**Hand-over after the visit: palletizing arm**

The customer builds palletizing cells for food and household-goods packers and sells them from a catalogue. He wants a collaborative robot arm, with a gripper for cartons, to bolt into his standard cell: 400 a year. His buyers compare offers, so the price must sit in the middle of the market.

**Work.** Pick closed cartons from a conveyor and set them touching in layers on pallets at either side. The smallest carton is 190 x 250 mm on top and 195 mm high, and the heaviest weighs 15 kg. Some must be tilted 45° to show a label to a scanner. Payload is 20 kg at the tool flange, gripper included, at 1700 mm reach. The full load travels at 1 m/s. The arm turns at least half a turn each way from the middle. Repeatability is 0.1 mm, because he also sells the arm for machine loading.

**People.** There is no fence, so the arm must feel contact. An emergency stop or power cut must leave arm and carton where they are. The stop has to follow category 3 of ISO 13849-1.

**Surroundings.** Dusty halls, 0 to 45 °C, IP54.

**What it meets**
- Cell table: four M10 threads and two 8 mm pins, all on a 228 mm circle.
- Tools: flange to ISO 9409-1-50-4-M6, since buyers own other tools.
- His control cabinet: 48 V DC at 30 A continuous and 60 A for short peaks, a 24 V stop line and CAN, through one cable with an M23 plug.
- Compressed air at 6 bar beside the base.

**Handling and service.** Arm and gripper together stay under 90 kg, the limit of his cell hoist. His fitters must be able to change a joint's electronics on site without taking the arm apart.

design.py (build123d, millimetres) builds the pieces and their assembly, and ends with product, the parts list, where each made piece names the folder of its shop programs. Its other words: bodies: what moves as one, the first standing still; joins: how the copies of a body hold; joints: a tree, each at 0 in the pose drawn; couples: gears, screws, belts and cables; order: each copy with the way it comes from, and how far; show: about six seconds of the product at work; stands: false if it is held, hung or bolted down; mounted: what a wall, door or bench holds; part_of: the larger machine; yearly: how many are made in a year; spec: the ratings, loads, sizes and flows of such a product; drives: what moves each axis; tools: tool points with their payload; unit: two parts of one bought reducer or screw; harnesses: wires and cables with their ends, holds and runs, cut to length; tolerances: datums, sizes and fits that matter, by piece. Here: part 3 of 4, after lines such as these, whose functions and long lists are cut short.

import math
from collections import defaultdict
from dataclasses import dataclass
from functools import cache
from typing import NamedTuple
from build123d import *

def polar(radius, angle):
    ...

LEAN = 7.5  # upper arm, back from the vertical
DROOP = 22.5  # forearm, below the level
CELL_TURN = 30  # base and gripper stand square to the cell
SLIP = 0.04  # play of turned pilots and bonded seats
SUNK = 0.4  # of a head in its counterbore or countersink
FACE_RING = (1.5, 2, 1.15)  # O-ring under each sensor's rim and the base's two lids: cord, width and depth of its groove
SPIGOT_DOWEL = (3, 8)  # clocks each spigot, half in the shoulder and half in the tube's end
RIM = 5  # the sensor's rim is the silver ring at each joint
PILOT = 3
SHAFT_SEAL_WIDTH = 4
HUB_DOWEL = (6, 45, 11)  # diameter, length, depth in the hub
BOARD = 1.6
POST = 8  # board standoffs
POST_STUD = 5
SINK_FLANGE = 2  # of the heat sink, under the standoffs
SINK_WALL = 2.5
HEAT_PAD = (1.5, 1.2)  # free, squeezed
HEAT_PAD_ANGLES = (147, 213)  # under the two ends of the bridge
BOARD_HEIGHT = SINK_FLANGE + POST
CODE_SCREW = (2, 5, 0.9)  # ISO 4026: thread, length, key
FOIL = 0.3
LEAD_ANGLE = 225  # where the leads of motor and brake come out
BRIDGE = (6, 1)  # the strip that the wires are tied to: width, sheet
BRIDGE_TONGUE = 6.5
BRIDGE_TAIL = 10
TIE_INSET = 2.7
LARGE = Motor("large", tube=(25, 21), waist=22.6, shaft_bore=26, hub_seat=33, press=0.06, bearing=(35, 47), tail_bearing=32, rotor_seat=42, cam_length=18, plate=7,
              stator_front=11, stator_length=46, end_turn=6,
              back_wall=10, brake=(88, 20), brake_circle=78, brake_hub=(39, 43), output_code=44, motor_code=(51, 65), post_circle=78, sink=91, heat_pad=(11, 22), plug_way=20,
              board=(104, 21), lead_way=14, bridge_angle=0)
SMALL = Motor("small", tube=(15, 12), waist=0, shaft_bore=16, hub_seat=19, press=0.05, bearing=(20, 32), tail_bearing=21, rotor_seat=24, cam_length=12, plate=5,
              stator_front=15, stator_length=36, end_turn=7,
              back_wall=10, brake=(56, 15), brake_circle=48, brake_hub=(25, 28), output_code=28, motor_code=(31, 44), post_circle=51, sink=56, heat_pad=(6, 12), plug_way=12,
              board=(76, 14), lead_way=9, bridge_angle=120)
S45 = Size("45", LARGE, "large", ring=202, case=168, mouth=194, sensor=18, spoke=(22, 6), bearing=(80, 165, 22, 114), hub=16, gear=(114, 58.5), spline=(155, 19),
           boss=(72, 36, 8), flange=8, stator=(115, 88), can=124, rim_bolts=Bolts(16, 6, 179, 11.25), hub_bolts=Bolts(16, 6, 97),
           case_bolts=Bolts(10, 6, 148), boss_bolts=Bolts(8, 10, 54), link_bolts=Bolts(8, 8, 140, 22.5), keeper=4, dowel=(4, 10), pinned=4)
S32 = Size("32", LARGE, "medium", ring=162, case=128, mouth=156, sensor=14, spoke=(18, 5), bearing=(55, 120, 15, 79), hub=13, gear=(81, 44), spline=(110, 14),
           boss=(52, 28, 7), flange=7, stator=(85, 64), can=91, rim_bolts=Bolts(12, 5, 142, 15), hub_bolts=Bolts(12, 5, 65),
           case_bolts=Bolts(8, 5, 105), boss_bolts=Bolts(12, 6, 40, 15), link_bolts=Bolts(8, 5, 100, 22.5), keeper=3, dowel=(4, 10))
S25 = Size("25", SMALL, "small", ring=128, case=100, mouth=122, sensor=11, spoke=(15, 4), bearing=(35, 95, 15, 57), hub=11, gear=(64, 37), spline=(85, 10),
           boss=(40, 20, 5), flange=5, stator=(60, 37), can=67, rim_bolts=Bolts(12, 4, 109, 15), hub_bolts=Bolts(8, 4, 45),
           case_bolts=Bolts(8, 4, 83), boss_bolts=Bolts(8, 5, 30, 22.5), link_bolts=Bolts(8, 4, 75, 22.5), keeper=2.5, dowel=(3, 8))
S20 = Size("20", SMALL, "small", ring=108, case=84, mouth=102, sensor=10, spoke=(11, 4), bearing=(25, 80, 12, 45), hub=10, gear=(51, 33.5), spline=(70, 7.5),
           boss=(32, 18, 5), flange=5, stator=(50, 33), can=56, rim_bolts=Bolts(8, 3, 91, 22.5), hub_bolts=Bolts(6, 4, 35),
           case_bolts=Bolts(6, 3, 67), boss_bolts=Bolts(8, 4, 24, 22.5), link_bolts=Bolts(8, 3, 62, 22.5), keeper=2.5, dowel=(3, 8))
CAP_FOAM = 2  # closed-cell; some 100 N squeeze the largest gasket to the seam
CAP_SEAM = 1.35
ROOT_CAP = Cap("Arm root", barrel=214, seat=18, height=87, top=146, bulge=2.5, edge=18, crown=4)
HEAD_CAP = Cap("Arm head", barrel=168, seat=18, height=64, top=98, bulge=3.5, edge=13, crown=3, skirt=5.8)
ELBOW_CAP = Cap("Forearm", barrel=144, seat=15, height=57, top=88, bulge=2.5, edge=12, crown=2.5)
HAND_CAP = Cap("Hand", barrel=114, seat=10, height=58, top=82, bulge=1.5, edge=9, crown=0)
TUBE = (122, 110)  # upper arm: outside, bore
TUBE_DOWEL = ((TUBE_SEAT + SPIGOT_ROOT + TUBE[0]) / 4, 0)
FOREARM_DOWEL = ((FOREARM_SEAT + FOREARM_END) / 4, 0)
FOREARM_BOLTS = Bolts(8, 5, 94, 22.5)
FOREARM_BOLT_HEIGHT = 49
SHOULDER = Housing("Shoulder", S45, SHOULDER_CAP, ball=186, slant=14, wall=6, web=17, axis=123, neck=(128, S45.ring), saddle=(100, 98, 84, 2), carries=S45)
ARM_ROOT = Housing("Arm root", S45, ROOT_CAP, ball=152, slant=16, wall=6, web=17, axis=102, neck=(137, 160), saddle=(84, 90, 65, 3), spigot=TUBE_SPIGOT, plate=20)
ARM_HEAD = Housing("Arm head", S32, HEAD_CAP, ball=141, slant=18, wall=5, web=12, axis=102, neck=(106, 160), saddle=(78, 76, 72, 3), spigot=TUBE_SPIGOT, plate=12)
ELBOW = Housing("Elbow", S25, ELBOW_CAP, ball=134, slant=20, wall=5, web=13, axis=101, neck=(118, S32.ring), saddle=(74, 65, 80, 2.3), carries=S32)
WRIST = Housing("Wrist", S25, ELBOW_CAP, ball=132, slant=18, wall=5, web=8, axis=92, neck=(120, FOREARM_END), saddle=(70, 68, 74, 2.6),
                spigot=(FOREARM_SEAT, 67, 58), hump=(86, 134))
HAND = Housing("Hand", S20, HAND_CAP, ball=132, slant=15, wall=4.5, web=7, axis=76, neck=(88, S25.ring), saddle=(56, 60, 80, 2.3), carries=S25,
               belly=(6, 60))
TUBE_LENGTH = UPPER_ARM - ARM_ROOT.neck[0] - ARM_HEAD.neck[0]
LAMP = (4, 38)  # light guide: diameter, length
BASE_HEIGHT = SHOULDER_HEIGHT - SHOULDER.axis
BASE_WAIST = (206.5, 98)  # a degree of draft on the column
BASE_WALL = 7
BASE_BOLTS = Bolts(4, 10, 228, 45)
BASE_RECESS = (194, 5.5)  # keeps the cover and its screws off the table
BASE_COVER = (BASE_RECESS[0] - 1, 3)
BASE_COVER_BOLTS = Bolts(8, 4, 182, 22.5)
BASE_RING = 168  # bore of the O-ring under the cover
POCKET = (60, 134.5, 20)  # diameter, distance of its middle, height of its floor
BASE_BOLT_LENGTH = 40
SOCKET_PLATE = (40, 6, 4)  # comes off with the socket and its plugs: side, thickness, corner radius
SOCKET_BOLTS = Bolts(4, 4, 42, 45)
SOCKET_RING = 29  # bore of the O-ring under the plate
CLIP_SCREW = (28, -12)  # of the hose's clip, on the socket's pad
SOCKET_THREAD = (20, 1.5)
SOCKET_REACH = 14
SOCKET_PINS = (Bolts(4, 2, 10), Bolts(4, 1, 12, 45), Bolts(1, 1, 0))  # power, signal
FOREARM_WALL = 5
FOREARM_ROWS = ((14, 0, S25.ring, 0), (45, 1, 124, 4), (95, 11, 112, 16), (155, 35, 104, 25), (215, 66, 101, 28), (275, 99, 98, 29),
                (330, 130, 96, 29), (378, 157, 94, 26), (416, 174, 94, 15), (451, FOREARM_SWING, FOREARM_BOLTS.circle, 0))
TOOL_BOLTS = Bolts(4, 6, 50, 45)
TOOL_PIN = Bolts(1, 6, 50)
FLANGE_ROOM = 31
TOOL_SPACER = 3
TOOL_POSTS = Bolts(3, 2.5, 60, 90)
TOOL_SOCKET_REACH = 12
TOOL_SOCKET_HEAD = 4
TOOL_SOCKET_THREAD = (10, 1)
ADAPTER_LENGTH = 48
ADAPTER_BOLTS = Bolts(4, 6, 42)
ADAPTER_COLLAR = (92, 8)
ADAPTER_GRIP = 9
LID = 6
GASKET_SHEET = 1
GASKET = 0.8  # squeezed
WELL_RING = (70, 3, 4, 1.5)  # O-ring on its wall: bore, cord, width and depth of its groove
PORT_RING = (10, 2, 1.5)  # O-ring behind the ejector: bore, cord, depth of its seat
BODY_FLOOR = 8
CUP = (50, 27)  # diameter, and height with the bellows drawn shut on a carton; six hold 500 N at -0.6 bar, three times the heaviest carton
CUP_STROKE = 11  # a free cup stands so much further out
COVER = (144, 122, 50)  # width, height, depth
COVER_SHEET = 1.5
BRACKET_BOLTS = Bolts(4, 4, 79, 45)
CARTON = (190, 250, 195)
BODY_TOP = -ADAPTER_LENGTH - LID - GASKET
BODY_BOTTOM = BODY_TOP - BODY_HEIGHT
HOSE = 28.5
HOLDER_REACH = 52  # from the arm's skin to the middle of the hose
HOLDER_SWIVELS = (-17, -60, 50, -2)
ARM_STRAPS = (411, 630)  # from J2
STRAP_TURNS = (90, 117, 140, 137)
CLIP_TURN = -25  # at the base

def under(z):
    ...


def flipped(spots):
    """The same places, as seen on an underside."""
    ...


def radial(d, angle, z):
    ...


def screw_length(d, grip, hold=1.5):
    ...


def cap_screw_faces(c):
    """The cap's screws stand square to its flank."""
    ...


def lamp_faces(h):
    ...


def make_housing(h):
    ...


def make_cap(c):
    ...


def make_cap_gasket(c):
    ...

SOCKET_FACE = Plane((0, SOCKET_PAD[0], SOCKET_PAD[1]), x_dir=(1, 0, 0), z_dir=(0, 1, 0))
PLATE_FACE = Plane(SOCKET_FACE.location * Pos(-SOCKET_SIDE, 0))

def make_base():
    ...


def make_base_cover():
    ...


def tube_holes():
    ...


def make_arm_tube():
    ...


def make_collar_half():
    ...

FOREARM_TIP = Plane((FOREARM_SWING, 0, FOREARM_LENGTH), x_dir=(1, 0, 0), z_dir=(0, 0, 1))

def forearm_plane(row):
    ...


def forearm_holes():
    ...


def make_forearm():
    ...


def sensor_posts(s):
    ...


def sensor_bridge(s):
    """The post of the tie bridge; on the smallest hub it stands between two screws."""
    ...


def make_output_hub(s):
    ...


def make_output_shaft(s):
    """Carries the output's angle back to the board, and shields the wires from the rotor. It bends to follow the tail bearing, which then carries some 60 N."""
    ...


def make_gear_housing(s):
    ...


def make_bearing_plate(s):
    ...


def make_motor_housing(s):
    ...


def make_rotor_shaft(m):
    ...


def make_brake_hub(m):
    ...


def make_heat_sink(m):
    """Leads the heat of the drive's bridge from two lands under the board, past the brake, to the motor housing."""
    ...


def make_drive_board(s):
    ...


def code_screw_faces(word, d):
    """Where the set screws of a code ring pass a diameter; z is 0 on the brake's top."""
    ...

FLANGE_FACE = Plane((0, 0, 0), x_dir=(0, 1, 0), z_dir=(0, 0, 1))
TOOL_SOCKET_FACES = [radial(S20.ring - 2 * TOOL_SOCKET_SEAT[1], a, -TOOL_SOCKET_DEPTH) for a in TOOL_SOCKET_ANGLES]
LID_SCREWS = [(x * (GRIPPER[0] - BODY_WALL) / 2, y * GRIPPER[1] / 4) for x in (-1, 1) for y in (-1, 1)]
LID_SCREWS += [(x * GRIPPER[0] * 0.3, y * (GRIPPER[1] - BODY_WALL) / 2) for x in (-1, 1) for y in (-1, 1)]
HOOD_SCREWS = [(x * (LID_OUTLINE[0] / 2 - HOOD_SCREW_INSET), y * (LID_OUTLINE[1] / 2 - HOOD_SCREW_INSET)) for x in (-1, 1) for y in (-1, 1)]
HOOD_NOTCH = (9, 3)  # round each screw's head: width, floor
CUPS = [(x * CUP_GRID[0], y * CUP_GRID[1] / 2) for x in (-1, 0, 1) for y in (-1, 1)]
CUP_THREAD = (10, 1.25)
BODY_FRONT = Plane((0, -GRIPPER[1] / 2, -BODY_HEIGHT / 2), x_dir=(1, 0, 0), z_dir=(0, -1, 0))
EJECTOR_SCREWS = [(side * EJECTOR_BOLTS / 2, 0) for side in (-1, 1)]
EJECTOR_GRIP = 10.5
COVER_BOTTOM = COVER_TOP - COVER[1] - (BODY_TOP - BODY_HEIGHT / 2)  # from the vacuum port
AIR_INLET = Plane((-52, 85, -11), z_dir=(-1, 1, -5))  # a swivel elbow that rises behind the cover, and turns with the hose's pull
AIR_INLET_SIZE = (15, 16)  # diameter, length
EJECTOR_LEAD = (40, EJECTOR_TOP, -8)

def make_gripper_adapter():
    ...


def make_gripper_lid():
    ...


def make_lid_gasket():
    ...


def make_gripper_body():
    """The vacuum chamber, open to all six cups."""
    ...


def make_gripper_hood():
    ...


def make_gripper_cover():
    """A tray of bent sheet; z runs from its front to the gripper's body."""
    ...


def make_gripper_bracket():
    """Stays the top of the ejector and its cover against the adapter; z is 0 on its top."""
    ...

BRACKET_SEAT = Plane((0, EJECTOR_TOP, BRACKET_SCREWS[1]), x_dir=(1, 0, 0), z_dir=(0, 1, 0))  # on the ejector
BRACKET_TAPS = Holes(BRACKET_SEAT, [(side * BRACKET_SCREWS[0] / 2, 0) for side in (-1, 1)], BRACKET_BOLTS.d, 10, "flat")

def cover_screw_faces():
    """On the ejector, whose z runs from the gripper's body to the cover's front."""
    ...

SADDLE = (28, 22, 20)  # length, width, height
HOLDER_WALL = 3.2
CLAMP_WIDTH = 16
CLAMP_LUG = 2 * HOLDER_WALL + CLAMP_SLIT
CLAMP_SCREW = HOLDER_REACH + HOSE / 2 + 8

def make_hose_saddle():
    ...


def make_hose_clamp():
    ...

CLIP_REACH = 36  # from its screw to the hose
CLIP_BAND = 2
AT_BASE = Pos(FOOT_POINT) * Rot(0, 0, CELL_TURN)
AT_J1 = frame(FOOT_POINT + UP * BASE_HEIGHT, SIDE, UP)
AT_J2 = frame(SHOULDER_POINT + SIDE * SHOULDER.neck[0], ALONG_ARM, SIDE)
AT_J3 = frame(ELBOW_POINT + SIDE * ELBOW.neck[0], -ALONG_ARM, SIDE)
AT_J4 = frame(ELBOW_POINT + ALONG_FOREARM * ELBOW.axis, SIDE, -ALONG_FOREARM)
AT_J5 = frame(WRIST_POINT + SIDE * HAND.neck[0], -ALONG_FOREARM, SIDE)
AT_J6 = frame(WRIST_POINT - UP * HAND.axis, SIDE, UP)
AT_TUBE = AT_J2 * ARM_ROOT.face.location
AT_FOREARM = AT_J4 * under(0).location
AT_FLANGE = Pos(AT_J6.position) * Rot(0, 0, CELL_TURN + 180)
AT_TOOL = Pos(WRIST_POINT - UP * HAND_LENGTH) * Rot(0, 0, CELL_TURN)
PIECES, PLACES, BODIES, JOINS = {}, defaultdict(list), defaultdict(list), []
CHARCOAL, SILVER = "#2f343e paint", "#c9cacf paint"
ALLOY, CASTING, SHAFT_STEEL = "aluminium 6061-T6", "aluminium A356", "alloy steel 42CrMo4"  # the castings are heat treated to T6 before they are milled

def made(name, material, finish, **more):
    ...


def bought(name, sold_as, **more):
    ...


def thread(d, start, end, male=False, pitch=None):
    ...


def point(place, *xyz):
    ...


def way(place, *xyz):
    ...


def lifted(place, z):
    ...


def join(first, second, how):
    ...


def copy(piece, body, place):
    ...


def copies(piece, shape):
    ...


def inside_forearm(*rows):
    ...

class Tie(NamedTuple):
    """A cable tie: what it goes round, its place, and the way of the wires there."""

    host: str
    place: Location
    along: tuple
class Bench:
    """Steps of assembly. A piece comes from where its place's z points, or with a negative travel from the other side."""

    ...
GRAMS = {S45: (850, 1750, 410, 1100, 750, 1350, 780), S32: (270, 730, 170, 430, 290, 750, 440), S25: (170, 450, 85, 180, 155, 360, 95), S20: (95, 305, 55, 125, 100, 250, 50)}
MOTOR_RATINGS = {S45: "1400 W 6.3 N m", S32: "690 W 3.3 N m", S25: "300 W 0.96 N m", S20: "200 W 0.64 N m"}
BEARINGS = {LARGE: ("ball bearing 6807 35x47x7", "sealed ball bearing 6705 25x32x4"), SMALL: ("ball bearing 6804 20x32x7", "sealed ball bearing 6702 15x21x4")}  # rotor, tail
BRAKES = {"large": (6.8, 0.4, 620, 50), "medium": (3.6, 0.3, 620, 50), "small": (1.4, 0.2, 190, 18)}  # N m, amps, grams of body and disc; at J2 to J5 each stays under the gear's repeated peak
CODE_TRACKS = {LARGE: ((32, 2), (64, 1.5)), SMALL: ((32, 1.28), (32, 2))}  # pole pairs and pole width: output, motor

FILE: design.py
class Joint:
    """One axis: the module between the body that houses it and the body on its sensor."""

    def __init__(self, name, housing, at, output_at, case, output, ratio, rated, peak, speed, travel, angle):
        self.name, self.housing, self.at, self.output_at, self.case, self.output = name, housing, at, output_at, case, output
        self.ratio, self.rated, self.peak, self.speed = ratio, rated, peak, speed
        self.range = [-travel - angle, travel - angle]
        self.size, self.motor, self.spinner = housing.size, housing.size.motor, f"{name} rotor"
        self.gear_back = lifted(at, self.size.gear_back)
        self.board_at = lifted(at, self.size.brake_top + BOARD_HEIGHT)
        self.front = output_at * Pos(0, 0, -PILOT) * Rot(0, 180, 0)
        self.sensor_board_at = self.front * Pos(-sensor_posts(self.size)[0][0], 0, POST)
        self.cap_at = at * housing.seat.offset(CAP_SEAM).location

    def gear_part(self, word, k):
        return bought(f"{word} {self.size.name} i{self.ratio}", f"strain wave reducer, high-torque cup component set, size {self.size.name}, ratio {self.ratio}, bored H6 and drilled to order",
                      material="steel", finish="steel", grams=GRAMS[self.size][k])

    def tie_bridge(self, bench, body, m, place, circle):
        """Gives the tie on the axis and the tie on the tail."""
        foot, post = place * Pos(m.post_circle / 2, 0), place * Pos(circle / 2, 0)
        bench.put("Standoff", body, post, 10)
        bridge = bench.put(made(f"Tie bridge {m.name}", "stainless steel 304", "stainless steel"), body, lifted(foot, POST), 15)
        bench.screws(body, lifted(post, POST + BRIDGE[1]), [(0, 0)], 2.5, 6)
        return (Tie(bridge, place * Pos(0.5, 0, POST - BRIDGE_TONGUE + TIE_INSET), (0, 0, 1)),
                Tie(bridge, foot * Pos(BRIDGE_TAIL - TIE_INSET, 0, POST + BRIDGE[1] + 3.5), (1, 0, -0.3 * (m is LARGE))))

    def build_motor(self):
        s, m, case, spinner = self.size, self.motor, self.case, self.spinner
        at = lambda z: lifted(self.gear_back, z)
        kit = f"frameless servo motor {s.stator[0]}x{m.stator_length}, 48 V {MOTOR_RATINGS[s]}"
        inner, outer = (bought(f"Bearing {side} {m.name}", BEARINGS[m][0], finish="steel") for side in ("inner", "outer"))
        seal = lambda word, lip, seat: bought(f"{word} seal {m.name}", f"radial shaft seal {lip}x{seat}x{SHAFT_SEAL_WIDTH}", material="rubber NBR", finish="black rubber")

        def press_bearing(bench, z, travel):
            rings = [copy(inner, spinner, at(z)), copy(outer, case, at(z))]
            bench.step(rings, at(z), travel)
            join(rings[0], self.shaft, "press")

        rotor = Bench(f"{self.name} rotor set")
        self.shaft = rotor.put(made(f"Rotor shaft {m.name}", SHAFT_STEEL, "steel"), spinner, at(0))
        self.rotor = rotor.put(bought(f"Rotor {s.name}", kit, material="steel", finish="nickel", grams=GRAMS[s][6]), spinner, at(m.stack_front), m.brake_top, glue=self.shaft)
        press_bearing(rotor, m.front_bearing, -40)

        can = Bench(f"{self.name} stator set")
        self.can = can.put(made(f"Motor housing {s.name}", ALLOY, "aluminium"), case, at(m.plate))
        self.stator = can.put(bought(f"Stator {s.name}", kit, material="steel", finish="copper", grams=GRAMS[s][5]), case, at(m.stator_front), -m.back, glue=self.can)
        can.dowel(case, lifted(self.at, s.web_front - s.dowel[1] / 2), s.web_dowel.spots[0], s.dowel, self.can)

        hub, tail = Bench(f"{self.name} hub set"), at(m.tail_front)
        self.brake_hub = hub.put(made(f"Brake hub {m.name}", SHAFT_STEEL, "blackened steel"), spinner, at(m.brake_top))
        rings = [copy(bought(f"Tail bearing {side} {m.name}", BEARINGS[m][1], finish="steel"), body, tail) for side, body in (("inner", self.output), ("outer", spinner))]
        hub.step(rings, tail, 10)
        join(rings[1], self.brake_hub, "press")

        # no pressing passes through a bearing: for the wave generator the shaft's tail stands on the anvil, for back bearing and brake hub the wave generator's hub
        motor = Bench(f"{self.name} motor")
        plate = motor.put(made(f"Bearing plate {s.name}", ALLOY, "aluminium"), case, at(0))
        motor.put(seal("Shaft", m.bearing[0], m.seal), case, at(0), -10, press=plate)
        motor.put(bought(f"Wave spring {m.name}", f"wave spring washer for a {m.bearing[1]} mm bearing, 0.5 thick, free height 2", material="spring steel", finish="blackened steel"), case, at(m.front_spring), 15)
        motor.bring(rotor, self.at, 40)
        self.cam = motor.put(self.gear_part("Wave generator", 4), spinner, at(-1), -25, press=self.shaft)
        motor.bring(can, self.at, m.brake_top)
        press_bearing(motor, m.back_bearing, 35)
        motor.bring(hub, self.at, 30)
        join(self.brake_hub, self.shaft, "press")
        motor.put(seal("Inner", m.tube[0], m.inner_seal), spinner, at(m.inner_seal_front), -10, press=self.cam)
        torque, _, body_grams, disc_grams = BRAKES[s.drive]
        brake, height = f"spring-applied brake 48 V, {torque} N m", m.brake[1]
        taps = [thread(2.5, (*spot, height), (*spot, height - POST_STUD - 1.5)) for spot in m.posts.spots]
        self.brake = copy(bought(f"Brake body {s.drive}", brake, material="steel", finish="blackened steel", grams=body_grams, threads=taps), case, at(m.back))
        motor.step([self.brake, copy(bought(f"Brake disc {s.drive}", brake, material="steel", finish="steel", grams=disc_grams), spinner, at(m.back))], self.at, 35)
        motor.screws(case, at(m.back + m.brake_grip), m.brake_bolts.spots, 3, screw_length(3, m.brake_grip))
        return motor

    def build_module(self):
        s, m, case, output = self.size, self.motor, self.case, self.output
        at, out = (lambda z: lifted(self.at, z)), (lambda z: lifted(self.output_at, z))
        bench, reach = Bench(f"{self.name} module"), s.brake_top
        post = bought("Standoff", "hexagon standoff M2.5x8, male-female", material="brass", finish="brass",
                      threads=[thread(2.5, (0, 0, 0), (0, 0, -POST_STUD), male=True), thread(2.5, (0, 0, POST), (0, 0, 2))])

        # output bearing, hub and torque sensor
        bench.put(made(f"Gear housing {s.name}", ALLOY, "aluminium"), case, at(s.bearing_back))
        sold_as = "crossed roller bearing {}x{}x{}, sealed, mounting holes drilled to order".format(*s.bearing)
        inner, outer = (bought(f"Cross roller {side} {s.name}", sold_as, material="steel", finish="steel", grams=g) for side, g in zip(("inner", "outer"), GRAMS[s]))
        bench.step([copy(inner, output, out(s.sensor)), copy(outer, case, at(s.sensor))], self.at, -20)
        bench.screws(case, self.at * under(s.bearing_back - s.case_grip).location, s.case_bolts.spots, s.case_bolts.d, screw_length(s.case_bolts.d, s.case_grip))
        core = Bench(f"{self.name} output set")  # the shaft's glue sets in a fixture that holds its tail within 0.02 of the hub's axis
        hub = core.put(made(f"Output hub {s.name}", SHAFT_STEEL, "steel"), output, out(s.bearing_back))
        for spot in flipped(s.hub_dowels.spots):
            core.dowel(output, self.output_at * under(s.bearing_back + HUB_DOWEL[2]).location, spot, HUB_DOWEL[:2], hub)
        core.put(made(f"Output shaft {s.name}", SHAFT_STEEL, "steel"), output, out(s.tube_front), s.gear_back, glue=hub)
        bench.bring(core, self.at, s.gear_back + s.bearing_back)
        self.sensor = bench.put(made(f"Torque sensor {s.name}", "aluminium 7075-T6", "aluminium"), output, out(0), -20)
        bench.screws(output, self.front, s.hub_bolts.spots, s.hub_bolts.d, screw_length(s.hub_bolts.d, s.bearing_back + PILOT, 1.2))
        self.foil = bench.put(bought(f"Gauge foil {s.name}", f"strain gauges, two full bridges of 1000 ohm, on a {2 * s.window[0]:.0f} mm foil, with leads", material="polyimide", finish="#c8801e plastic", grams=1),
                              output, self.front, 15, glue=self.sensor)
        spots = [(-x, y) for x, y in sensor_posts(s)]
        bench.put_all(post, output, self.front, spots, 10)
        self.sensor_board = bench.put(made("Sensor board", "FR4", "green plastic"), output, self.sensor_board_at, 15)
        bench.screws(output, lifted(self.front, POST + BOARD), spots, 2.5, 6)
        self.front_tie, _ = self.tie_bridge(bench, output, SMALL, self.front * Rot(0, 0, sensor_bridge(s).start + 180), sensor_bridge(s).circle)

        # gear and motor; flange sealant closes the faces of hub, gear housing, circular spline and bearing plate round the grease
        self.flexspline = bench.put(self.gear_part("Flexspline", 2), output, out(s.gear_front), reach)
        bench.screws(output, out(s.gear_front + s.boss[2]), s.boss_bolts.spots, s.boss_bolts.d, screw_length(s.boss_bolts.d, s.boss[2], 1))
        bench.put(self.gear_part("Circular spline", 3), case, at(s.spline_front), reach)
        bench.bring(self.build_motor(), self.at, reach)
        bench.screws(case, at(s.spline_front + s.keeper_grip), s.keepers.spots, s.keeper, screw_length(s.keeper, s.keeper_grip))

        # code rings, each against its shoulder; they come off again for brake and motor
        d, length, _ = CODE_SCREW
        screw = bought(f"Set screw M{d}x{length}", f"ISO4026 M{d}x{length}", finish="blackened steel")
        rings = (("Output", output, m.code_seats[0] - SLIP, m.output_code), ("Motor", self.spinner, m.brake_hub[0], m.motor_code[1]))
        for (word, body, host, outside), bore, (pairs, pole) in reversed(list(zip(rings, m.code_seats, CODE_TRACKS[m]))):
            sold_as = f"magnetic nonius code ring {outside} mm on a steel hub, bored and tapped to order, tracks of {pairs} and {pairs - 1} pole pairs, poles {pole} wide"
            taps = [thread(d, f.origin, f.offset((bore - outside) / 2).origin) for f in code_screw_faces(word, outside)]
            bench.put(bought(f"{word} code ring {m.name}", sold_as, material="steel", finish="blackened steel", threads=taps), body, at(reach), 15)
            for face in code_screw_faces(word, host + 2 * length):
                bench.put(screw, body, at(reach) * face.location, 25)
        self.built = bench.o_ring(output, out(FACE_RING[2] / 2), s.face_ring, FACE_RING[0], -25)
        return bench

    def screw_to(self, bench, link):
        """The module goes onto the link that its sensor drives."""
        s = self.size
        bench.dowel(self.output, lifted(self.output_at, RIM - 1 - s.dowel[1]), s.rim_dowel.spots[0], s.dowel, link)
        bench.bring(self.build_module(), self.at, 40)
        bench.screws(self.output, lifted(self.output_at, RIM), s.rim_bolts.spots, s.rim_bolts.d, screw_length(s.rim_bolts.d, RIM))
        self.screwed = BODIES[self.output][-1]

    def new_housing(self):
        s, bench = self.size, Bench(f"{self.housing.name} set")
        self.shell = bench.put(made(f"{self.housing.name} housing", CASTING, CHARCOAL), self.case, self.at)
        bench.put(bought(f"Joint seal {s.name}", f"axial lip seal for a {s.mouth} mm bore", material="rubber NBR", finish="black rubber"), self.case, lifted(self.at, RIM), -15, press=self.shell)
        if self.housing.spigot:
            bench.dowel(self.case, self.at * self.housing.face.offset(-SPIGOT_DOWEL[1] / 2).location, FOREARM_DOWEL if self.housing.hump else TUBE_DOWEL, SPIGOT_DOWEL, self.shell)
        return bench

    def fasten(self, bench):
        """Through the cap's opening: the web's screws, then heat sink and drive board."""
        s, m = self.size, self.motor
        bench.screws(self.case, lifted(self.at, self.housing.web_back), s.link_bolts.spots, s.link_bolts.d, screw_length(s.link_bolts.d, self.housing.link_grip))
        brake_top, (width, length) = lifted(self.at, s.brake_top), m.heat_pad
        sink = bench.put(made(f"Heat sink {m.name}", ALLOY, "aluminium"), self.case, brake_top, 70)
        bench.put_all("Standoff", self.case, lifted(brake_top, SINK_FLANGE), m.posts.spots, 10)
        pad = bought(f"Heat pad {m.name}", f"thermal gap pad {length}x{width}x{HEAT_PAD[0]}, 5 W/mK", material="silicone", finish="grey rubber")
        for angle in HEAT_PAD_ANGLES:
            bench.put(pad, self.case, self.board_at * Rot(0, 0, angle) * Pos((m.motor_code[1] + m.sink + 2 * SINK_WALL) / 4, 0, -HEAT_PAD[1]), 10, glue=sink)
        self.board = bench.put(made(f"Drive board {s.drive}", "FR4", "green plastic"), self.case, self.board_at, 70)
        bench.screws(self.case, lifted(self.board_at, BOARD), [spot for spot, a in zip(m.posts.spots, m.posts.angles) if a != m.bridge_angle], 2.5, 6)
        self.back_tie, self.edge_tie = self.tie_bridge(bench, self.case, m, lifted(self.board_at, BOARD) * Rot(0, 0, m.bridge_angle), m.post_circle)
        self.fastened = BODIES[self.case][-1]

    def close(self, bench):
        c = self.housing.cap
        self.gasket = bench.put(made(f"{c.name} gasket", "foam", "black rubber"), self.case, lifted(self.cap_at, -(CAP_SEAM + CAP_FOAM) / 2), 90)
        cap = made(f"{c.name} cap", "PC-ABS", "#2f343e plastic")
        if c is HAND_CAP:  # it gets its keypad on the bench, and is plugged in before it goes on
            lid, pad = Bench("Keypad set"), bought("Keypad", "self-adhesive membrane keypad, 6 keys on a resistor ladder, with leads", material="PET", finish="#d8dadf plastic", grams=6)
            host = lid.put(cap, self.case, self.cap_at)
            self.keypad = lid.put(pad, self.case, lifted(self.cap_at, c.height), 20, glue=host)
            bench.bring(lid, self.cap_at, 90)
        else:
            bench.put(cap, self.case, self.cap_at, 90)
        screw = bought("Sealing screw", "countersunk sealing screw M3x10, O-ring under the head, nylon patch", material="steel", finish="blackened steel",
                       threads=[thread(3, (0, 0, -2), (0, 0, -10), male=True)])
        for face in cap_screw_faces(c):
            bench.put(screw, self.case, self.cap_at * face.location, 12)


# rated: no more than the motor's torque x ratio x 0.75, nor than the mean torque that the gear bears without end (J1 to J6: 806, 819, 281, 140, 140, 64 N m)
# peak: the drive's current limit, about twice the motor's torque at most, and under the gear's repeated peak; each bolt circle holds 1.2 times as much by friction
# At J2 the hub's sixteen screws hold 1550 N m, more than the 1450 of a brake stop, and four dowels back them up.
# With the arm level, 20 kg on top of the gripper's own weight ask 722 N m of J2 and 280 of J3; the rest of the peak brings them to full speed in 0.4 s.
J1 = Joint("J1", SHOULDER, AT_J1, lifted(AT_BASE, BASE_HEIGHT), "shoulder", "base", ratio=120, rated=540, peak=800, speed=100, travel=360, angle=-CELL_TURN)
J2 = Joint("J2", ARM_ROOT, AT_J2, AT_J1 * SHOULDER.face.location, "upper arm", "shoulder", ratio=160, rated=755, peak=1100, speed=80, travel=125, angle=-LEAN)
J3 = Joint("J3", ARM_HEAD, AT_J3, AT_J4 * ELBOW.face.location, "upper arm", "elbow", ratio=120, rated=281, peak=450, speed=100, travel=160, angle=90 + LEAN + DROOP)
J4 = Joint("J4", ELBOW, AT_J4, AT_J4, "elbow", "forearm", ratio=100, rated=72, peak=150, speed=180, travel=360, angle=0)
J5 = Joint("J5", WRIST, AT_J5, AT_J6 * HAND.face.location, "forearm", "hand", ratio=100, rated=72, peak=150, speed=180, travel=360, angle=90 - DROOP)
J6 = Joint("J6", HAND, AT_J6, AT_FLANGE * FLANGE_FACE.location, "hand", "tool", ratio=100, rated=48, peak=80, speed=180, travel=360, angle=CELL_TURN)
JOINTS = (J1, J2, J3, J4, J5, J6)
LINKS = ("base", "shoulder", "upper arm", "elbow", "forearm", "hand", "tool")
MIDDLE = [(0, 0)]
line = Bench()

# base, shoulder and upper arm: the base is wired and shut from below before it is bolted down; each housing slides over its module
base = line.put(made("Base", CASTING, SILVER), "base", AT_BASE)
column = lifted(AT_BASE, (BASE_WAIST[1] + BASE_HEIGHT - SHOULDER.flange) / 2)
base_tie = line.tie_mount("base", base, column, (BASE_WAIST[0] + S45.ring) / 2 - 2 * BASE_WALL, 1.2, [point(column, 0, 0, 0), point(AT_BASE, 0, 0, BASE_HEIGHT + 20)])
J1.screw_to(line, base)
AT_PLATE, AT_BASE_COVER = AT_BASE * PLATE_FACE.location, AT_BASE * under(BASE_RECESS[1]).location
AT_SOCKET = lifted(AT_PLATE, SOCKET_PLATE[1])
inlet_set = Bench("Socket set")
inlet_set.put(made("Socket plate", ALLOY, "aluminium"), "base", AT_PLATE)
base_socket = inlet_set.put(bought("Base socket", "M23 panel receptacle with O-ring, 4 power poles of 30 A and 5 signal poles, earth to its shell", material="brass", finish="nickel", grams=60,
                                   threads=[thread(SOCKET_THREAD[0], (0, 0, 0), (0, 0, -SOCKET_REACH), True, SOCKET_THREAD[1])]), "base", AT_SOCKET, 30)
inlet_set.o_ring("base", lifted(AT_PLATE, FACE_RING[2] / 2), SOCKET_RING, FACE_RING[0], -15)
line.bring(inlet_set, AT_PLATE, 30)
plate_screws = line.screws("base", AT_SOCKET, SOCKET_BOLTS.spots, SOCKET_BOLTS.d, screw_length(SOCKET_BOLTS.d, SOCKET_PLATE[1]))
line.o_ring("base", lifted(AT_BASE_COVER, -FACE_RING[2] / 2), BASE_RING, FACE_RING[0], 10)
line.put(made("Base cover", "aluminium 5052-H32", "aluminium"), "base", AT_BASE_COVER, 10)
line.screws("base", lifted(AT_BASE_COVER, BASE_COVER[1]), BASE_COVER_BOLTS.spots, BASE_COVER_BOLTS.d, screw_length(BASE_COVER_BOLTS.d, BASE_COVER[1]), "button")
floor_bolts = line.screws("base", lifted(AT_BASE, POCKET[2]), BASE_BOLTS.spots, BASE_BOLTS.d, BASE_BOLT_LENGTH)
PIECES["Screw M10x40"].update(hosted=True, finish="zinc steel")
line.bring(J1.new_housing(), AT_J1, 230)
J1.fasten(line)
J2.screw_to(line, J1.shell)
line.bring(J2.new_housing(), AT_J2, 230)
J2.fasten(line)
arm_tube = line.put(made("Arm tube", ALLOY, "aluminium"), "upper arm", AT_TUBE, 75, glue=J2.shell)
tube_ties = [line.tie_mount("upper arm", arm_tube, lifted(AT_TUBE, z), TUBE[1]) for z in (135, TUBE_LENGTH - 135)]
head = J3.new_housing()
LAMP_PLACES = [AT_J3 * face.location for face in lamp_faces(ARM_HEAD)]
lamps = [head.put(bought("Lamp", "LED indicator 3 V 10 mA with a 4 mm light guide and leads", material="PC", finish="#45e6dc plastic", grams=2), "upper arm", place, 45, glue=J3.shell)
         for place in LAMP_PLACES]
line.bring(head, AT_TUBE, 75)
join(J3.shell, arm_tube, "glue")
for holes in tube_holes():
    line.screws("upper arm", AT_TUBE * holes.face.offset(-SUNK).location, MIDDLE, 6, 14, "flat")

# elbow, forearm, hand and flange: each brings the module that drives it
elbow = J4.new_housing()
J3.screw_to(elbow, J4.shell)
line.bring(elbow, AT_J3, -200)
J3.fasten(line)
fore = Bench("Forearm set")
forearm = fore.put(made("Forearm", CASTING, CHARCOAL), "forearm", AT_FOREARM)
forearm_ties = [fore.tie_mount("forearm", forearm, AT_FOREARM * forearm_plane(FOREARM_ROWS[row]).location, FOREARM_ROWS[row][2] - 2 * FOREARM_WALL, taper, way_out)
                for row, taper, way_out in ((5, 1.1, [*inside_forearm(5, 2, 0), point(AT_FOREARM, 0, 0, -20)]),
                                            (8, 0, [*inside_forearm(8, 9), point(AT_FOREARM * FOREARM_TIP.location, 0, 0, 20)]))]
J4.screw_to(fore, forearm)
line.bring(fore, AT_J4, -180)
J4.fasten(line)
line.bring(J5.new_housing(), AT_FOREARM, 70)
join(J5.shell, forearm, "glue")
for holes in forearm_holes():
    if holes.sink:
        line.screws("forearm", AT_FOREARM * holes.face.offset(-SUNK).location, MIDDLE, 5, 12, "flat")
hand = J6.new_housing()
J5.screw_to(hand, J6.shell)
line.bring(hand, AT_J5, -180)
J5.fasten(line)
tool = Bench("Flange set")
flange = tool.put(made("Tool flange", ALLOY, "aluminium"), "tool", AT_FLANGE)
tool.put_all(bought("Spacer", "nylon spacer 2.7x5x3", material="PA6", finish="white plastic"), "tool", lifted(AT_FLANGE, -FLANGE_ROOM), TOOL_POSTS.spots, 35)
AT_TOOL_BOARD = lifted(AT_FLANGE, TOOL_SPACER - FLANGE_ROOM)
tool_board = tool.put(made("Tool board", "FR4", "green plastic"), "tool", AT_TOOL_BOARD, 35)
tool.screws("tool", lifted(AT_TOOL_BOARD, BOARD), TOOL_POSTS.spots, 2.5, 8)
bought("Tool socket", "M8 panel socket, 8 poles, sealed, with leads", material="brass", finish="nickel", grams=8,
       threads=[thread(TOOL_SOCKET_THREAD[0], (0, 0, 0), (0, 0, -TOOL_SOCKET_REACH), True, TOOL_SOCKET_THREAD[1])])
tool_sockets = [tool.put("Tool socket", "tool", AT_FLANGE * face.location, 20) for face in TOOL_SOCKET_FACES]
J6.screw_to(tool, flange)
line.bring(tool, AT_J6, -170)
J6.fasten(line)

# caps and collars
for joint in JOINTS:
    joint.close(line)
for seat in (AT_TUBE, AT_J3 * ARM_HEAD.face.location):
    halves = []
    for place in (seat, seat * Rot(0, 0, 180)):
        halves.append(copy(made("Collar half", "PC-ABS", "#2f343e plastic"), "upper arm", place))
        line.step(halves[-1:], place * Rot(-90, 0, 0), 90)
    join(halves[1], halves[0], "snap")

# the gripper is built and leak-tested on the bench, and goes onto the flange with four screws through its well
below = lambda z: AT_TOOL * under(z).location
AT_BODY = lifted(AT_TOOL, BODY_TOP)
AT_EJECTOR = AT_BODY * BODY_FRONT.location
gripper = Bench("Gripper")
adapter = gripper.put(made("Gripper adapter", ALLOY, "aluminium"), "tool", AT_TOOL)
gripper.dowel("tool", lifted(AT_TOOL, -6), (-TOOL_PIN.circle / 2, 0), (6, 12), adapter)
gripper.put(made("Gripper bracket", "aluminium 5052-H32", "white paint"), "tool", lifted(AT_TOOL, -ADAPTER_COLLAR[1]), -60)
gripper.screws("tool", below(-ADAPTER_COLLAR[1] - COVER_SHEET), BRACKET_BOLTS.spots, BRACKET_BOLTS.d, 8)
gripper.put(made("Gripper hood", "PA12", "#3b3f45 plastic"), "tool", lifted(AT_TOOL, -ADAPTER_LENGTH), -60)
gripper.put(made("Gripper lid", ALLOY, "aluminium"), "tool", lifted(AT_TOOL, -ADAPTER_LENGTH), -20)
gripper.screws("tool", below(-ADAPTER_LENGTH - LID), ADAPTER_BOLTS.spots, 6, screw_length(6, LID))
gripper.screws("tool", lifted(AT_TOOL, HOOD_NOTCH[1] - ADAPTER_LENGTH), HOOD_SCREWS, 4, 8, travel=30)
PIECES["Screw M4x8"].update(finish="zinc steel")
chamber = Bench("Chamber set")
chamber.put(made("Gripper body", ALLOY, "aluminium"), "tool", AT_BODY)
chamber.put(made("Lid gasket", "rubber NBR", "black rubber"), "tool", lifted(AT_BODY, (GASKET - GASKET_SHEET) / 2), 10)
chamber.o_ring("tool", lifted(AT_BODY, (GASKET - WELL_RING[3]) / 2), *WELL_RING[:2], 10)
bought("Suction cup", f"bellows suction cup {CUP[0]} mm, {CUP[1] + CUP_STROKE} high, stroke {CUP_STROKE}, with M10x1.25 stud and sealing ring", material="rubber NBR", finish="black rubber", grams=28,
       threads=[thread(CUP_THREAD[0], (0, 0, 0), (0, 0, BODY_FLOOR), True, CUP_THREAD[1])])
cups = chamber.put_all("Suction cup", "tool", lifted(AT_TOOL, BODY_BOTTOM), CUPS, -15)
gripper.bring(chamber, AT_TOOL, -20)
gripper.screws("tool", below(BODY_BOTTOM), LID_SCREWS, 4, 45)
gripper.o_ring("tool", lifted(AT_EJECTOR, -PORT_RING[2] / 2), *PORT_RING[:2], 10)
bought("Ejector", "compact vacuum ejector, 6 bar, with 24 V valves (suction normally open, release normally shut), non-return valve, vacuum switch, silencer and M8 lead",
       material="aluminium", finish="black plastic", grams=480, threads=[thread(3, f.origin, f.offset(-8).origin) for f in cover_screw_faces()]
       + [thread(BRACKET_TAPS.d, *(BRACKET_SEAT.from_local_coords((*spot, z)) for z in (0, -BRACKET_TAPS.depth))) for spot in BRACKET_TAPS.spots])
ejector = gripper.put("Ejector", "tool", AT_EJECTOR, 30)
gripper.screws("tool", lifted(AT_EJECTOR, EJECTOR_GRIP), EJECTOR_SCREWS, 4, 16)
gripper.screws("tool", AT_EJECTOR * BRACKET_SEAT.offset(COVER_SHEET).location, BRACKET_TAPS.spots, BRACKET_TAPS.d, 8)
gripper.put(made("Gripper cover", "aluminium 5052-H32", "white paint"), "tool", AT_EJECTOR * Pos(0, COVER_BOTTOM + COVER[1] / 2) * under(COVER[2]).location, -60)
for face in cover_screw_faces():
    gripper.screws("tool", AT_EJECTOR * face.offset(COVER_SHEET).location, MIDDLE, 3, 8, "button")
line.bring(gripper, AT_TOOL, -20)
line.screws("tool", below(-ADAPTER_GRIP), TOOL_BOLTS.spots, 6, 16, travel=105)
# only the vacuum holds the carton; it is listed with the tool's body
line.put(bought("Carton", "corrugated carton 190x250x195", material="card", finish="#c9a56f paint", grams=200, prop=True), "tool", lifted(AT_TOOL, BODY_BOTTOM - CUP[1] - CARTON[2] / 2), -20)

# hose holders: the link, its body, its diameter, and the strap's place
STRAPS = [*[(arm_tube, "upper arm", TUBE[0], lifted(AT_TUBE, z - ARM_ROOT.neck[0])) for z in ARM_STRAPS],
          (forearm, "forearm", FOREARM_ROWS[3][2] + 1, AT_FOREARM * forearm_plane(FOREARM_ROWS[3]).location),
          (forearm, "forearm", FOREARM_BOLTS.circle, AT_FOREARM * FOREARM_TIP.offset(-FOREARM_BOLT_HEIGHT).location)]
HOSE_HOLDS = {}
nut = bought("Nut", "ISO10511 M4", finish="blackened steel")
for k, ((link, body, d, station), turn, swivel) in enumerate(zip(STRAPS, STRAP_TURNS, HOLDER_SWIVELS), 1):
    place = station * Rot(0, 0, turn)
    foot, holder = place * Pos(d / 2, 0), Bench(f"Hose holder {k}")
    head = foot * Rot(swivel, 0, 0)
    stem, lug = head * Plane.ZY.offset(-SADDLE[2]).location, head * Pos(CLAMP_SCREW, 0) * Rot(90, 0, 0)
    clamp = holder.put(made("Hose clamp", "PA6-GF30", "black plastic"), body, head)
    holder.step([copy(nut, body, stem * under(-HOLDER_WALL).location)], head, 15)
    seat = copy(made("Hose saddle", "PA6-GF30", "black plastic"), body, foot)
    holder.step([seat], stem, 10)
    holder.screws(body, lifted(stem, HOLDER_WALL), MIDDLE, 4, 12, travel=30)
    line.bring(holder, stem, -20)
    strap = copy(bought(f"Strap {d}", f"rubber-lined hook-and-loop strap, 15 wide, for {d} mm", material="fabric", finish="black rubber", grams=15), body, place)
    line.steps.append({"put": [strap], "in_place": "wound"})
    join(strap, link, "tie")  # pulled tight and closed on its own hooks, not knotted
    join(strap, seat, "tie")
    line.screws(body, lifted(lug, CLAMP_LUG / 2), MIDDLE, 4, 14)
    line.put(nut, body, lug * under(-CLAMP_LUG / 2).location, 10)
    HOSE_HOLDS[f"h{k}"] = {"by": clamp, "at": point(head, HOLDER_REACH, 0, 0), "along": way(head, 0, 0, 1)}
hose_tie = copy(bought("Hose tie", "cable tie 8 wide", material="PA6", finish="white plastic"), body, head * Pos(HOLDER_REACH, 0, CLAMP_WIDTH / 2))
line.steps.append({"put": [hose_tie], "in_place": "wound"})
AT_CLIP = AT_BASE * SOCKET_FACE.location * Pos(*CLIP_SCREW) * Rot(0, 0, CLIP_TURN)
hose_clip = line.put(bought("Hose clip", "P-clip 28.5 mm, rubber-lined", material="steel", finish="black rubber", grams=20), "base", AT_CLIP, 20)
line.screws("base", lifted(AT_CLIP, CLIP_BAND), MIDDLE, 6, 12)

# ================================================================ wiring
# Three lines of 48 V and one of 24 V, with one return, come from the controller's cabinet through the base socket, and run on from drive board to drive board:
# +48V feeds the motors: 30 A without end, 46 A while J1 to J3 bring the full load to 1 m/s; the controller slows a move that would take more than 60 A.
#   The cabinet holds its slow 30 A fuse and its contactors, with the braking chopper on the arm's side of these. J3's board has a 20 A fuse for the wrist's thinner wires.
# The stop has two channels, each with a wire of its own. The stop button has the drives brake, and after 0.5 s the cabinet opens both;
#   either alone takes the torque from all motors and lets the brakes close by their springs, whatever the programs do:
#   VSAFE (3 A fuse) feeds the brake coils and each board's 12 V for the gate drivers. Once lifted, a brake is held at half its voltage.
#   STO (24 V) holds open, through an optocoupler on each board, the buffer that passes the signals of bridge and brake switch.
#   The cabinet drops each line in turn for 0.5 ms and reads it back, so a short to any other line stops the arm; each start tries both channels on every board.
# LOGIC (3 A fuse) is cut by no stop. It feeds each board's 5 V and 3.3 V for processors, encoders and gauges, and the tool's 24 V 2 A, so the gripper keeps its carton.
# Each branch has its own fuse on its board. The cable's earth reaches the base through the socket's shell.
# The signals run as twisted pairs without a jacket, which bear the joints' twist: CANH with CANL, and each torque line with a pole of its supply.
# CAN ends in 120 ohm on the tool board. Each torque sensor's two bridges are read at the sensor, and sent with a checksum.
#   On each drive board a second processor compares the two torques and the two angles, reports over CAN, and can shut the buffer.
# Each drive board: motor on J5 (three-phase bridge), brake on J6 (low-side switch), lamps or keypad on J7, torque sensor on J8.
# Its two nonius encoders (18 to 20 bits) read differences of the field over poles 2 wide at most, which has died away 4 mm from its track.
# Ejector: two valves and a vacuum switch on the second tool socket; 6 bar of air comes through the outside hose.
MOTOR_LEADS = {S45: ("AWG12", 25), S32: ("AWG16", 13), S25: ("AWG20", 5.4), S20: ("AWG20", 3.6)}  # amps at the motor's full continuous torque
MOTOR_WAYS = {"large": (26, 192, -6, 3.1), "medium": (16, 186, -5, 2.2), "small": (5, 200, 12, 2.2)}  # beyond the board's rim, angle, height; pitch of the leads
UNDER_ROOT_CAP = 38.5  # height over J2's board to which its 48 V wires are bent down
BUS_WIRES = {"J1": ("AWG14", 30), "J2": ("AWG14", 30), "Upper arm": ("AWG14", 30), "J3": ("AWG20", 17), "J4": ("AWG20", 10.5), "J5": ("AWG20", 4.2), "J6": ("AWG24", 1.2)}  # amps of a pole's wires together
SINGLE, PAIRED = "PTFE flex", "PTFE flex twisted pair"
LINE_WIRES = {"VSAFE": (f"AWG24 violet {SINGLE}", 1.9), "STO": (f"AWG24 orange {SINGLE}", 0.02), "LOGIC": (f"AWG24 grey {SINGLE}", 1.4),
              "CANH": (f"AWG26 yellow {PAIRED}", 0.05), "CANL": (f"AWG26 green {PAIRED}", 0.05)}
POWER_PINS, LINE_PINS, TOOL_PINS = "+48V GND +48V GND", "VSAFE CANH LOGIC - - CANL - STO", "LOGIC CANH GND CANL"
WRIST_PINS = "STO GND LOGIC +48V +48V GND VSAFE CANL CANH GND +48V +48V GND -"
SLIM_PLUGS = {"J1": "VSAFE GND +48V - GND +48V", "J9": "STO GND +48V - GND +48V", "J3": TOOL_PINS}  # 10.7 across corners at most: they pass the 12 mm shafts and the boards' holes
BUS_PLUGS = {"large": {"J1": POWER_PINS, "J2": POWER_PINS, "J3": LINE_PINS, "J4": LINE_PINS}, "medium": {**SLIM_PLUGS, "J2": POWER_PINS, "J4": LINE_PINS},
             "small": {**SLIM_PLUGS, "J2": WRIST_PINS}}
TO_SHAFT, TO_LINK = ("J1", "J9", "J3"), ("J2", "J4")
TORQUE_PINS, GAUGE_PINS = "DATA_A GND SETUP +3V3 DATA_B GND", "+3V3 A_P A_N GND +3V3 B_P B_N GND"
FREE_LENGTHS = {"J1": (64, 60, 31, 252, 75, 125, 150, 150), "J2": (58, 60, 31, 250, 75, 140, 77, 60), "J3": (55, 60, 60, 31, 205, 60, 200, 27),
                "J4": (43, 43, 46, 48, 182, 52, 395, 168, 330, 27), "J5": (43, 43, 46, 48, 182, 52, 170, 27), "J6": (45, 50, 180, 47, 68),
                "Upper arm": (71, 60, 64, 28, 335, 340, 325), "Socket": (50, 60),
                "large motor": (100,), "medium motor": (84,), "small motor": (95,), "large brake": (70,), "medium brake": (55,), "small brake": (45,),
                "gauges 45": (90,), "gauges 32": (65,), "gauges 25": (45,), "gauges 20": (36,),
                "Lamps": (115, 110), "Keypad": (150,), "Tool socket": (22,), "Ejector lead": (85,), "Air hose": (31, 1350, 245, 1190, 332, 1170)}
HARNESSES = []

def harness(name, after, ends, runs, wires=(), cut=None, **more):
    """Each run is its start, the points that lead it, and its end."""
    runs = [run if isinstance(run, dict) else {"via": run} for run in runs]
    runs = [{**run, "via": [run["via"][0], length, *run["via"][1:]]} for run, length in zip(runs, FREE_LENGTHS[cut or name])]
    HARNESSES.append({"name": name, **({"after": after} if after else {}), "ends": ends, "runs": runs, "wires": list(wires), **more})


def twisted(*via):
    return {"via": via, "cover": "twisted"}


def sleeved(*via):
    return {"via": via, "cover": "braid"}


def dressed(*via):
    """Bent by hand, to stay clear of a cap's wall."""
    return {"via": via, "dressed": True}


def tied(tie, after=None):
    return {"tie": tie.host, "at": point(tie.place, 0, 0, 0), "along": way(tie.place, *tie.along), "after": after or tie.host}


def plug(board, ref, **more):
    return {"board": board, "ref": ref, **more}


def lead(unit, place, pitch=2):
    return {"on": unit, "by": "lead", "at": point(place, 0, 0, 0), "out": way(place, 0, 0, 1), "row": way(place, 0, 1, 0), "pitch": pitch}


def fine(net, start, end, colour, amps=0.05):
    return [net, start, end, f"AWG26 {colour} PTFE", amps]


def pins_by_net(plugs):
    pins = defaultdict(list)
    for end, nets in plugs.items():
        for k, net in enumerate(nets.split(), 1):
            pins[net].append(f"{end}.{k}")
    return pins


def bus_plugs(j, refs, **when):
    """The plugs of one side of a drive board, and their pins."""
    ends = {f"{j.name}_{ref}": plug(j.board, ref, keyed="by coding" if ref == "J9" else "by length", **when) for ref in refs if ref in BUS_PLUGS[j.size.drive]}
    return ends, pins_by_net({name: BUS_PLUGS[j.size.drive][end["ref"]] for name, end in ends.items()})


def bus(name, first, second):
    size, amps = BUS_WIRES[name]
    each = round(amps / len(second["GND"]), 1)
    kinds = {"+48V": (f"{size} red {SINGLE}", each), "GND": (f"{size} black {SINGLE}", each), **LINE_WIRES}
    return [["FUSED>+48V" if (name, net) == ("J3", "+48V") else net, a, b, kind, load] for net, (kind, load) in kinds.items() for a, b in zip(first[net], second[net])]


def beside(j, radius, angle, z):
    """A point in a housing, at a height over its drive board."""
    return point(j.board_at, *polar(radius, angle), z)


def to_neck(j):
    """From the tail of the tie bridge down past the motor."""
    s, h = j.size, j.housing
    if j.motor is LARGE:
        return [beside(j, 64, 0, -2), beside(j, s.can / 2 + 16, 0, -45), point(j.at, s.can / 2 + 34, 0, h.axis + 10)]
    return [beside(j, 43, 120, -4), beside(j, s.can / 2 + 11, 90, -32), point(j.at, *polar(s.can / 2 + 14, 40), h.web_back + 18), point(j.at, s.can / 2 + 36, 0, h.axis + 3)]


def edge_of(j, after, tie="edge"):
    """The plugs, tie, runs and pins by which the bus leaves a drive board for its link."""
    ends, pins = bus_plugs(j, TO_LINK, after=after)
    *power, lines = ends
    return ends, {tie: tied(j.edge_tie, after)}, [*([end, tie] for end in power), twisted(lines, tie)], pins


def through_joint(j, ends, holds, runs, pins, laid=None):
    """The bus and the torque pairs twist loosely in the hollow shaft. They are threaded and tied to the sensor on the bench; the drive board goes on over their plugs."""
    near, near_pins = bus_plugs(j, TO_SHAFT[-1:] if j is J6 else TO_SHAFT, after=j.fastened)
    *power, lines = near
    feeds = [dressed(end, beside(j, 31, -90, UNDER_ROOT_CAP), "back") if j is J2 else [end, "back"] for end in power]
    near |= {"torque": plug(j.board, "J8", after=j.fastened), "sensor": plug(j.sensor_board, "J1", after=j.built)}
    torque = [[net, f"torque.{k}", f"sensor.{k}", f"AWG28 {colour} {PAIRED}", 0.05] for k, (net, colour) in enumerate(zip(TORQUE_PINS.split(), ("white", "black", "pink", "red", "blue", "brown")), 1)]
    harness(j.name, laid or j.built, near | ends, [*feeds, twisted(lines, "back"), twisted("torque", "back"), twisted("back", "front"), twisted("front", "sensor"), *runs],
            bus(j.name, near_pins, pins) + torque, holds={"back": tied(j.back_tie, j.fastened), "front": tied(j.front_tie, j.built), **holds})


def inline(other, side):
    """The two plug pairs behind the base socket; their wires are long enough to draw them out through the window."""
    return {name: {"by": by, "mates": f"{other}.{name}", "at": point(AT_PLATE, x, 0, -70), "out": way(AT_PLATE, 0, 0, side), "row": way(AT_PLATE, 1, 0, 0), "after": plate_screws[-1]}
            for name, by, x in (("power", "Mega-Fit 2x2", -5), ("lines", "Nano-Fit 2x4", 12))}


socket_back = AT_SOCKET * under(-SOCKET_REACH).location
solder_cups = {str(k): point(socket_back, *spot, 0) for k, spot in enumerate((spot for pins in SOCKET_PINS for spot in pins.spots), 1)}
inline_pins = pins_by_net({"power": POWER_PINS, "lines": LINE_PINS})
harness("Socket", base_socket, {"socket": {**lead(base_socket, socket_back), "by": "solder", "pins": solder_cups}, **inline("J1", 1)}, [["socket", "power"], twisted("socket", "lines")],
        bus("J1", pins_by_net({"socket": f"{POWER_PINS} VSAFE CANH CANL LOGIC STO"}), inline_pins))
through_joint(J1, inline("Socket", -1), {"wall": tied(base_tie, J1.screwed)}, [sleeved("front", "wall"), sleeved("wall", "power"), twisted("wall", "lines")], inline_pins)
for joint, neighbour in ((J2, J1), (J3, J4), (J4, J5), (J5, J6)):
    plugs, ties, tails, pins = edge_of(neighbour, J2.screwed if joint is J2 else neighbour.fastened)
    if joint is J4:  # tied into the open forearm first; its spare 90 mm let the module stand off while the front tie is closed
        wall, bend = forearm_ties
        link = [sleeved("front", *inside_forearm(2, 3), "wall"), sleeved("wall", "bend"), sleeved("bend", *inside_forearm(9), *to_neck(neighbour)[::-1], "edge")]
        through_joint(joint, plugs, ties | {"wall": tied(wall, bend.host), "bend": tied(bend)}, link + tails, pins, laid=bend.host)
    else:
        through_joint(joint, plugs, ties, [sleeved("front", *to_neck(neighbour)[::-1], "edge"), *tails], pins)
spare_turn = [point(AT_TOOL_BOARD, *polar(10, angle), 7) for angle in (60, 150)]  # lets the module stand off while the tool board is plugged
through_joint(J6, {"tool": plug(tool_board, "J1", after=J6.built)}, {}, [twisted("front", *spare_turn, "tool")], pins_by_net({"tool": TOOL_PINS}))
lower, upper = edge_of(J2, J3.fastened, "edge2"), edge_of(J3, J3.fastened, "edge3")
under_root_cap = dressed("J2_J2", beside(J2, 33, 82, UNDER_ROOT_CAP), "edge2")
under_head_cap = dressed("J3_J2", beside(J3, 50, 43, 10), beside(J3, 33, 31, 14), "edge3")
harness("Upper arm", J3.fastened, lower[0] | upper[0],
        [under_root_cap, lower[2][-1], under_head_cap, upper[2][-1], sleeved("edge2", *to_neck(J2), "low"), sleeved("low", "high"), sleeved("high", *to_neck(J3)[::-1], "edge3")],
        bus("Upper arm", lower[3], upper[3]), holds=lower[1] | upper[1] | {"low": tied(tube_ties[0]), "high": tied(tube_ties[1])})

for j in JOINTS:
    s, m, rim = j.size, j.motor, j.motor.board[0] / 2
    (size, amps), outside = MOTOR_LEADS[s], max(s.can / 2 + 7, rim + 5)
    winding = j.gear_back * radial(s.stator[0] - 4, LEAD_ANGLE, m.stack_back + m.end_turn / 2 + 0.5).location
    beyond, angle, z, pitch = MOTOR_WAYS[s.drive]
    via = ("motor", beside(j, outside, LEAD_ANGLE - 5, -25), beside(j, rim + beyond, angle, z), "drive")
    harness(f"{j.name} motor", j.board, {"motor": lead(j.stator, winding, pitch), "drive": plug(j.board, "J5", fitted_in_place=True)}, [dressed(*via) if j is J3 else via],
            [[net, f"motor.{k}", f"drive.{k}", f"{size} {colour} PTFE", amps] for k, (net, colour) in enumerate((("MU", "red"), ("V", "white"), ("MW", "black")), 1)], f"{s.drive} motor")
    coil = j.gear_back * radial(m.brake[0] - 0.5, LEAD_ANGLE, m.back + 5).location
    harness(f"{j.name} brake", j.board, {"brake": lead(j.brake, coil), "drive": plug(j.board, "J6")}, [["brake", beside(j, rim + 4, LEAD_ANGLE, 2), "drive"]],
            [fine(net, f"brake.{k}", f"drive.{k}", colour, BRAKES[s.drive][1]) for k, (net, colour) in enumerate((("VSTOP", "red"), ("BRAKE", "blue")), 1)], f"{s.drive} brake")
    pads = j.front * Pos(0, s.window[0], FOIL) * Rot(0, 0, 90)
    harness(f"{j.name} gauges", j.sensor_board, {"foil": lead(j.foil, pads, 1), "board": plug(j.sensor_board, "J2")}, [["foil", "board"]],
            [fine(net, f"foil.{k}", f"board.{k}", colour) for k, (net, colour) in enumerate(zip(GAUGE_PINS.split(), ("red", "green", "white", "black") * 2), 1)], f"gauges {s.name}")

harness("Lamps", J3.fastened, {"drive": plug(J3.board, "J7"), **{f"lamp{k}": lead(lamp, place * under(-LAMP[1]).location, 1) for k, (lamp, place) in enumerate(zip(lamps, LAMP_PLACES), 1)}},
        [["drive", beside(J3, 60, -20, -6), point(J3.at, 88, -10, 135), f"lamp{k}"] for k in (1, 2)],
        [wire for k in (1, 2) for wire in (fine(f"AUX{k}", f"drive.{2 * k - 1}", f"lamp{k}.1", "red"), fine("GND", f"drive.{2 * k}", f"lamp{k}.2", "black"))])
harness("Keypad", J6.gasket, {"keys": lead(J6.keypad, J6.cap_at * under(HAND_CAP.height).location), "drive": plug(J6.board, "J7")},
        [["keys", *(point(J6.cap_at, *polar(24, angle), z) for angle, z in ((150, 46), (240, 42))), "drive"]],
        [fine("AUX1", "keys.1", "drive.1", "red"), fine("GND", "keys.2", "drive.2", "black"), fine("AUX2", "keys.3", "drive.3", "white")])
M8_COLOURS = ("white", "brown", "green", "yellow", "grey", "pink", "blue", "red")
for k, (socket, face) in enumerate(zip(tool_sockets, TOOL_SOCKET_FACES)):
    nets = [f"+24V_J{k + 2}", "GND", *(f"{word}{3 * k + n}" for word in ("IN", "OUT") for n in (1, 2, 3))]
    harness(f"Tool socket {k + 1}", socket, {"socket": lead(socket, AT_FLANGE * face.location * under(-TOOL_SOCKET_REACH).location, 1.1), "board": plug(tool_board, f"J{k + 2}", keyed="by length")},
            [["socket", "board"]], [[net, f"socket.{n}", f"board.{n}", f"AWG{24 if n < 3 else 26} {colour} PTFE", 1 if n < 3 else 0.1] for n, (net, colour) in enumerate(zip(nets, M8_COLOURS), 1)], "Tool socket")

outlet = AT_FLANGE * TOOL_SOCKET_FACES[1].offset(TOOL_SOCKET_HEAD).location
harness("Ejector lead", None, {"socket": {"on": tool_sockets[1], "by": "M8 8", "at": point(outlet, 0, 0, 0), "out": way(outlet, 0, 0, 1)},
                               "ejector": lead(ejector, AT_EJECTOR * Plane(EJECTOR_LEAD, z_dir=(0, 1, 0)).location)},
        [["socket", "ejector"]], cables=[{"kind": "M8 sensor cable", "d": 4.5, "from": "socket", "to": "ejector", "amps": 0.3}])

# the hose, by the points toward which the fitter leads it between its holders
HOSE_WAY = (("supply", "clip"),
            ("clip", [80, 190, 245], [110, -55, 205], [160, -125, 315], [275, -375, 355], [295, -300, 560], "h1"),
            ("h1", "h2"),
            ("h2", [160, -55, 1070], [85, 210, 1100], [40, 355, 955], [-160, 435, 980], [-90, 195, 1125], "h3"),
            ("h3", "h4"),
            ("h4", [-695, -55, 950], [-910, 20, 925], [-1065, 90, 845], [-800, 25, 805], "gripper"))
in_clip = AT_CLIP * Pos(0, -CLIP_REACH, HOSE / 2 + CLIP_BAND)
inlet = AT_EJECTOR * AIR_INLET.offset(AIR_INLET_SIZE[1]).location
harness("Air hose", None, {"supply": {"by": "open", "at": point(in_clip, -30, 0, 0), "out": way(in_clip, 1, 0, 0)},
                           "gripper": {"on": ejector, "by": "fitting", "at": point(inlet, 0, 0, 0), "out": way(inlet, 0, 0, 1)}},
        [{"via": list(run), "cover": "conduit 21"} for run in HOSE_WAY], cables=[{"kind": "PU hose 8x6", "d": 8, "from": "supply", "to": "gripper"}],
        holds={"clip": {"by": hose_clip, "at": point(in_clip, 0, 0, 0), "along": way(in_clip, 1, 0, 0)}, **HOSE_HOLDS})


if __name__ == "__main__":
    assembly = Compound(children=[
        *copies("Arm head cap", make_cap(HEAD_CAP)),  # Arm head cap
        *copies("Arm head gasket", make_cap_gasket(HEAD_CAP)),  # Arm head gasket
        *copies("Arm head housing", make_housing(ARM_HEAD)),  # Arm head housing
        *copies("Arm root cap", make_cap(ROOT_CAP)),  # Arm root cap
        *copies("Arm root gasket", make_cap_gasket(ROOT_CAP)),  # Arm root gasket
        *copies("Arm root housing", make_housing(ARM_ROOT)),  # Arm root housing
        *copies("Arm tube", make_arm_tube()),  # Arm tube
        *copies("Base", make_base()),  # Base
        *copies("Base cover", make_base_cover()),  # Base cover
        *copies("Bearing plate 20", make_bearing_plate(S20)),  # Bearing plate 20
        *copies("Bearing plate 25", make_bearing_plate(S25)),  # Bearing plate 25
        *copies("Bearing plate 32", make_bearing_plate(S32)),  # Bearing plate 32
        *copies("Bearing plate 45", make_bearing_plate(S45)),  # Bearing plate 45
        *copies("Brake hub large", make_brake_hub(LARGE)),  # Brake hub large
        *copies("Brake hub small", make_brake_hub(SMALL)),  # Brake hub small
        *copies("Collar half", make_collar_half()),  # Collar half
        *copies("Drive board large", make_drive_board(S45)),  # Drive board large
        *copies("Drive board medium", make_drive_board(S32)),  # Drive board medium
        *copies("Drive board small", make_drive_board(S25)),  # Drive board small
        *copies("Elbow housing", make_housing(ELBOW)),  # Elbow housing
        *copies("Forearm", make_forearm()),  # Forearm
        *copies("Forearm cap", make_cap(ELBOW_CAP)),  # Forearm cap
        *copies("Forearm gasket", make_cap_gasket(ELBOW_CAP)),  # Forearm gasket
        *copies("Gear housing 20", make_gear_housing(S20)),  # Gear housing 20
        *copies("Gear housing 25", make_gear_housing(S25)),  # Gear housing 25
        *copies("Gear housing 32", make_gear_housing(S32)),  # Gear housing 32
        *copies("Gear housing 45", make_gear_housing(S45)),  # Gear housing 45
        *copies("Gripper adapter", make_gripper_adapter()),  # Gripper adapter
        *copies("Gripper body", make_gripper_body()),  # Gripper body
        *copies("Gripper bracket", make_gripper_bracket()),  # Gripper bracket
        *copies("Gripper cover", make_gripper_cover()),  # Gripper cover
        *copies("Gripper hood", make_gripper_hood()),  # Gripper hood
        *copies("Gripper lid", make_gripper_lid()),  # Gripper lid
        *copies("Hand cap", make_cap(HAND_CAP)),  # Hand cap
        *copies("Hand gasket", make_cap_gasket(HAND_CAP)),  # Hand gasket
        *copies("Hand housing", make_housing(HAND)),  # Hand housing
        *copies("Heat sink large", make_heat_sink(LARGE)),  # Heat sink large
        *copies("Heat sink small", make_heat_sink(SMALL)),  # Heat sink small
        *copies("Hose clamp", make_hose_clamp()),  # Hose clamp
        *copies("Hose saddle", make_hose_saddle()),  # Hose saddle
        *copies("Lid gasket", make_lid_gasket()),  # Lid gasket
        *copies("Motor housing 20", make_motor_housing(S20)),  # Motor housing 20
        *copies("Motor housing 25", make_motor_housing(S25)),  # Motor housing 25
        *copies("Motor housing 32", make_motor_housing(S32)),  # Motor housing 32
        *copies("Motor housing 45", make_motor_housing(S45)),  # Motor housing 45
        *copies("Output hub 20", make_output_hub(S20)),  # Output hub 20
        *copies("Output hub 25", make_output_hub(S25)),  # Output hub 25
        *copies("Output hub 32", make_output_hub(S32)),  # Output hub 32
        *copies("Output hub 45", make_output_hub(S45)),  # Output hub 45
        *copies("Output shaft 20", make_output_shaft(S20)),  # Output shaft 20
        *copies("Output shaft 25", make_output_shaft(S25)),  # Output shaft 25
        *copies("Output shaft 32", make_output_shaft(S32)),  # Output shaft 32
        *copies("Output shaft 45", make_output_shaft(S45)),  # Output shaft 45
        *copies("Rotor shaft large", make_rotor_shaft(LARGE)),  # Rotor shaft large
        *copies("Rotor shaft small", make_rotor_shaft(SMALL)),  # Rotor shaft small
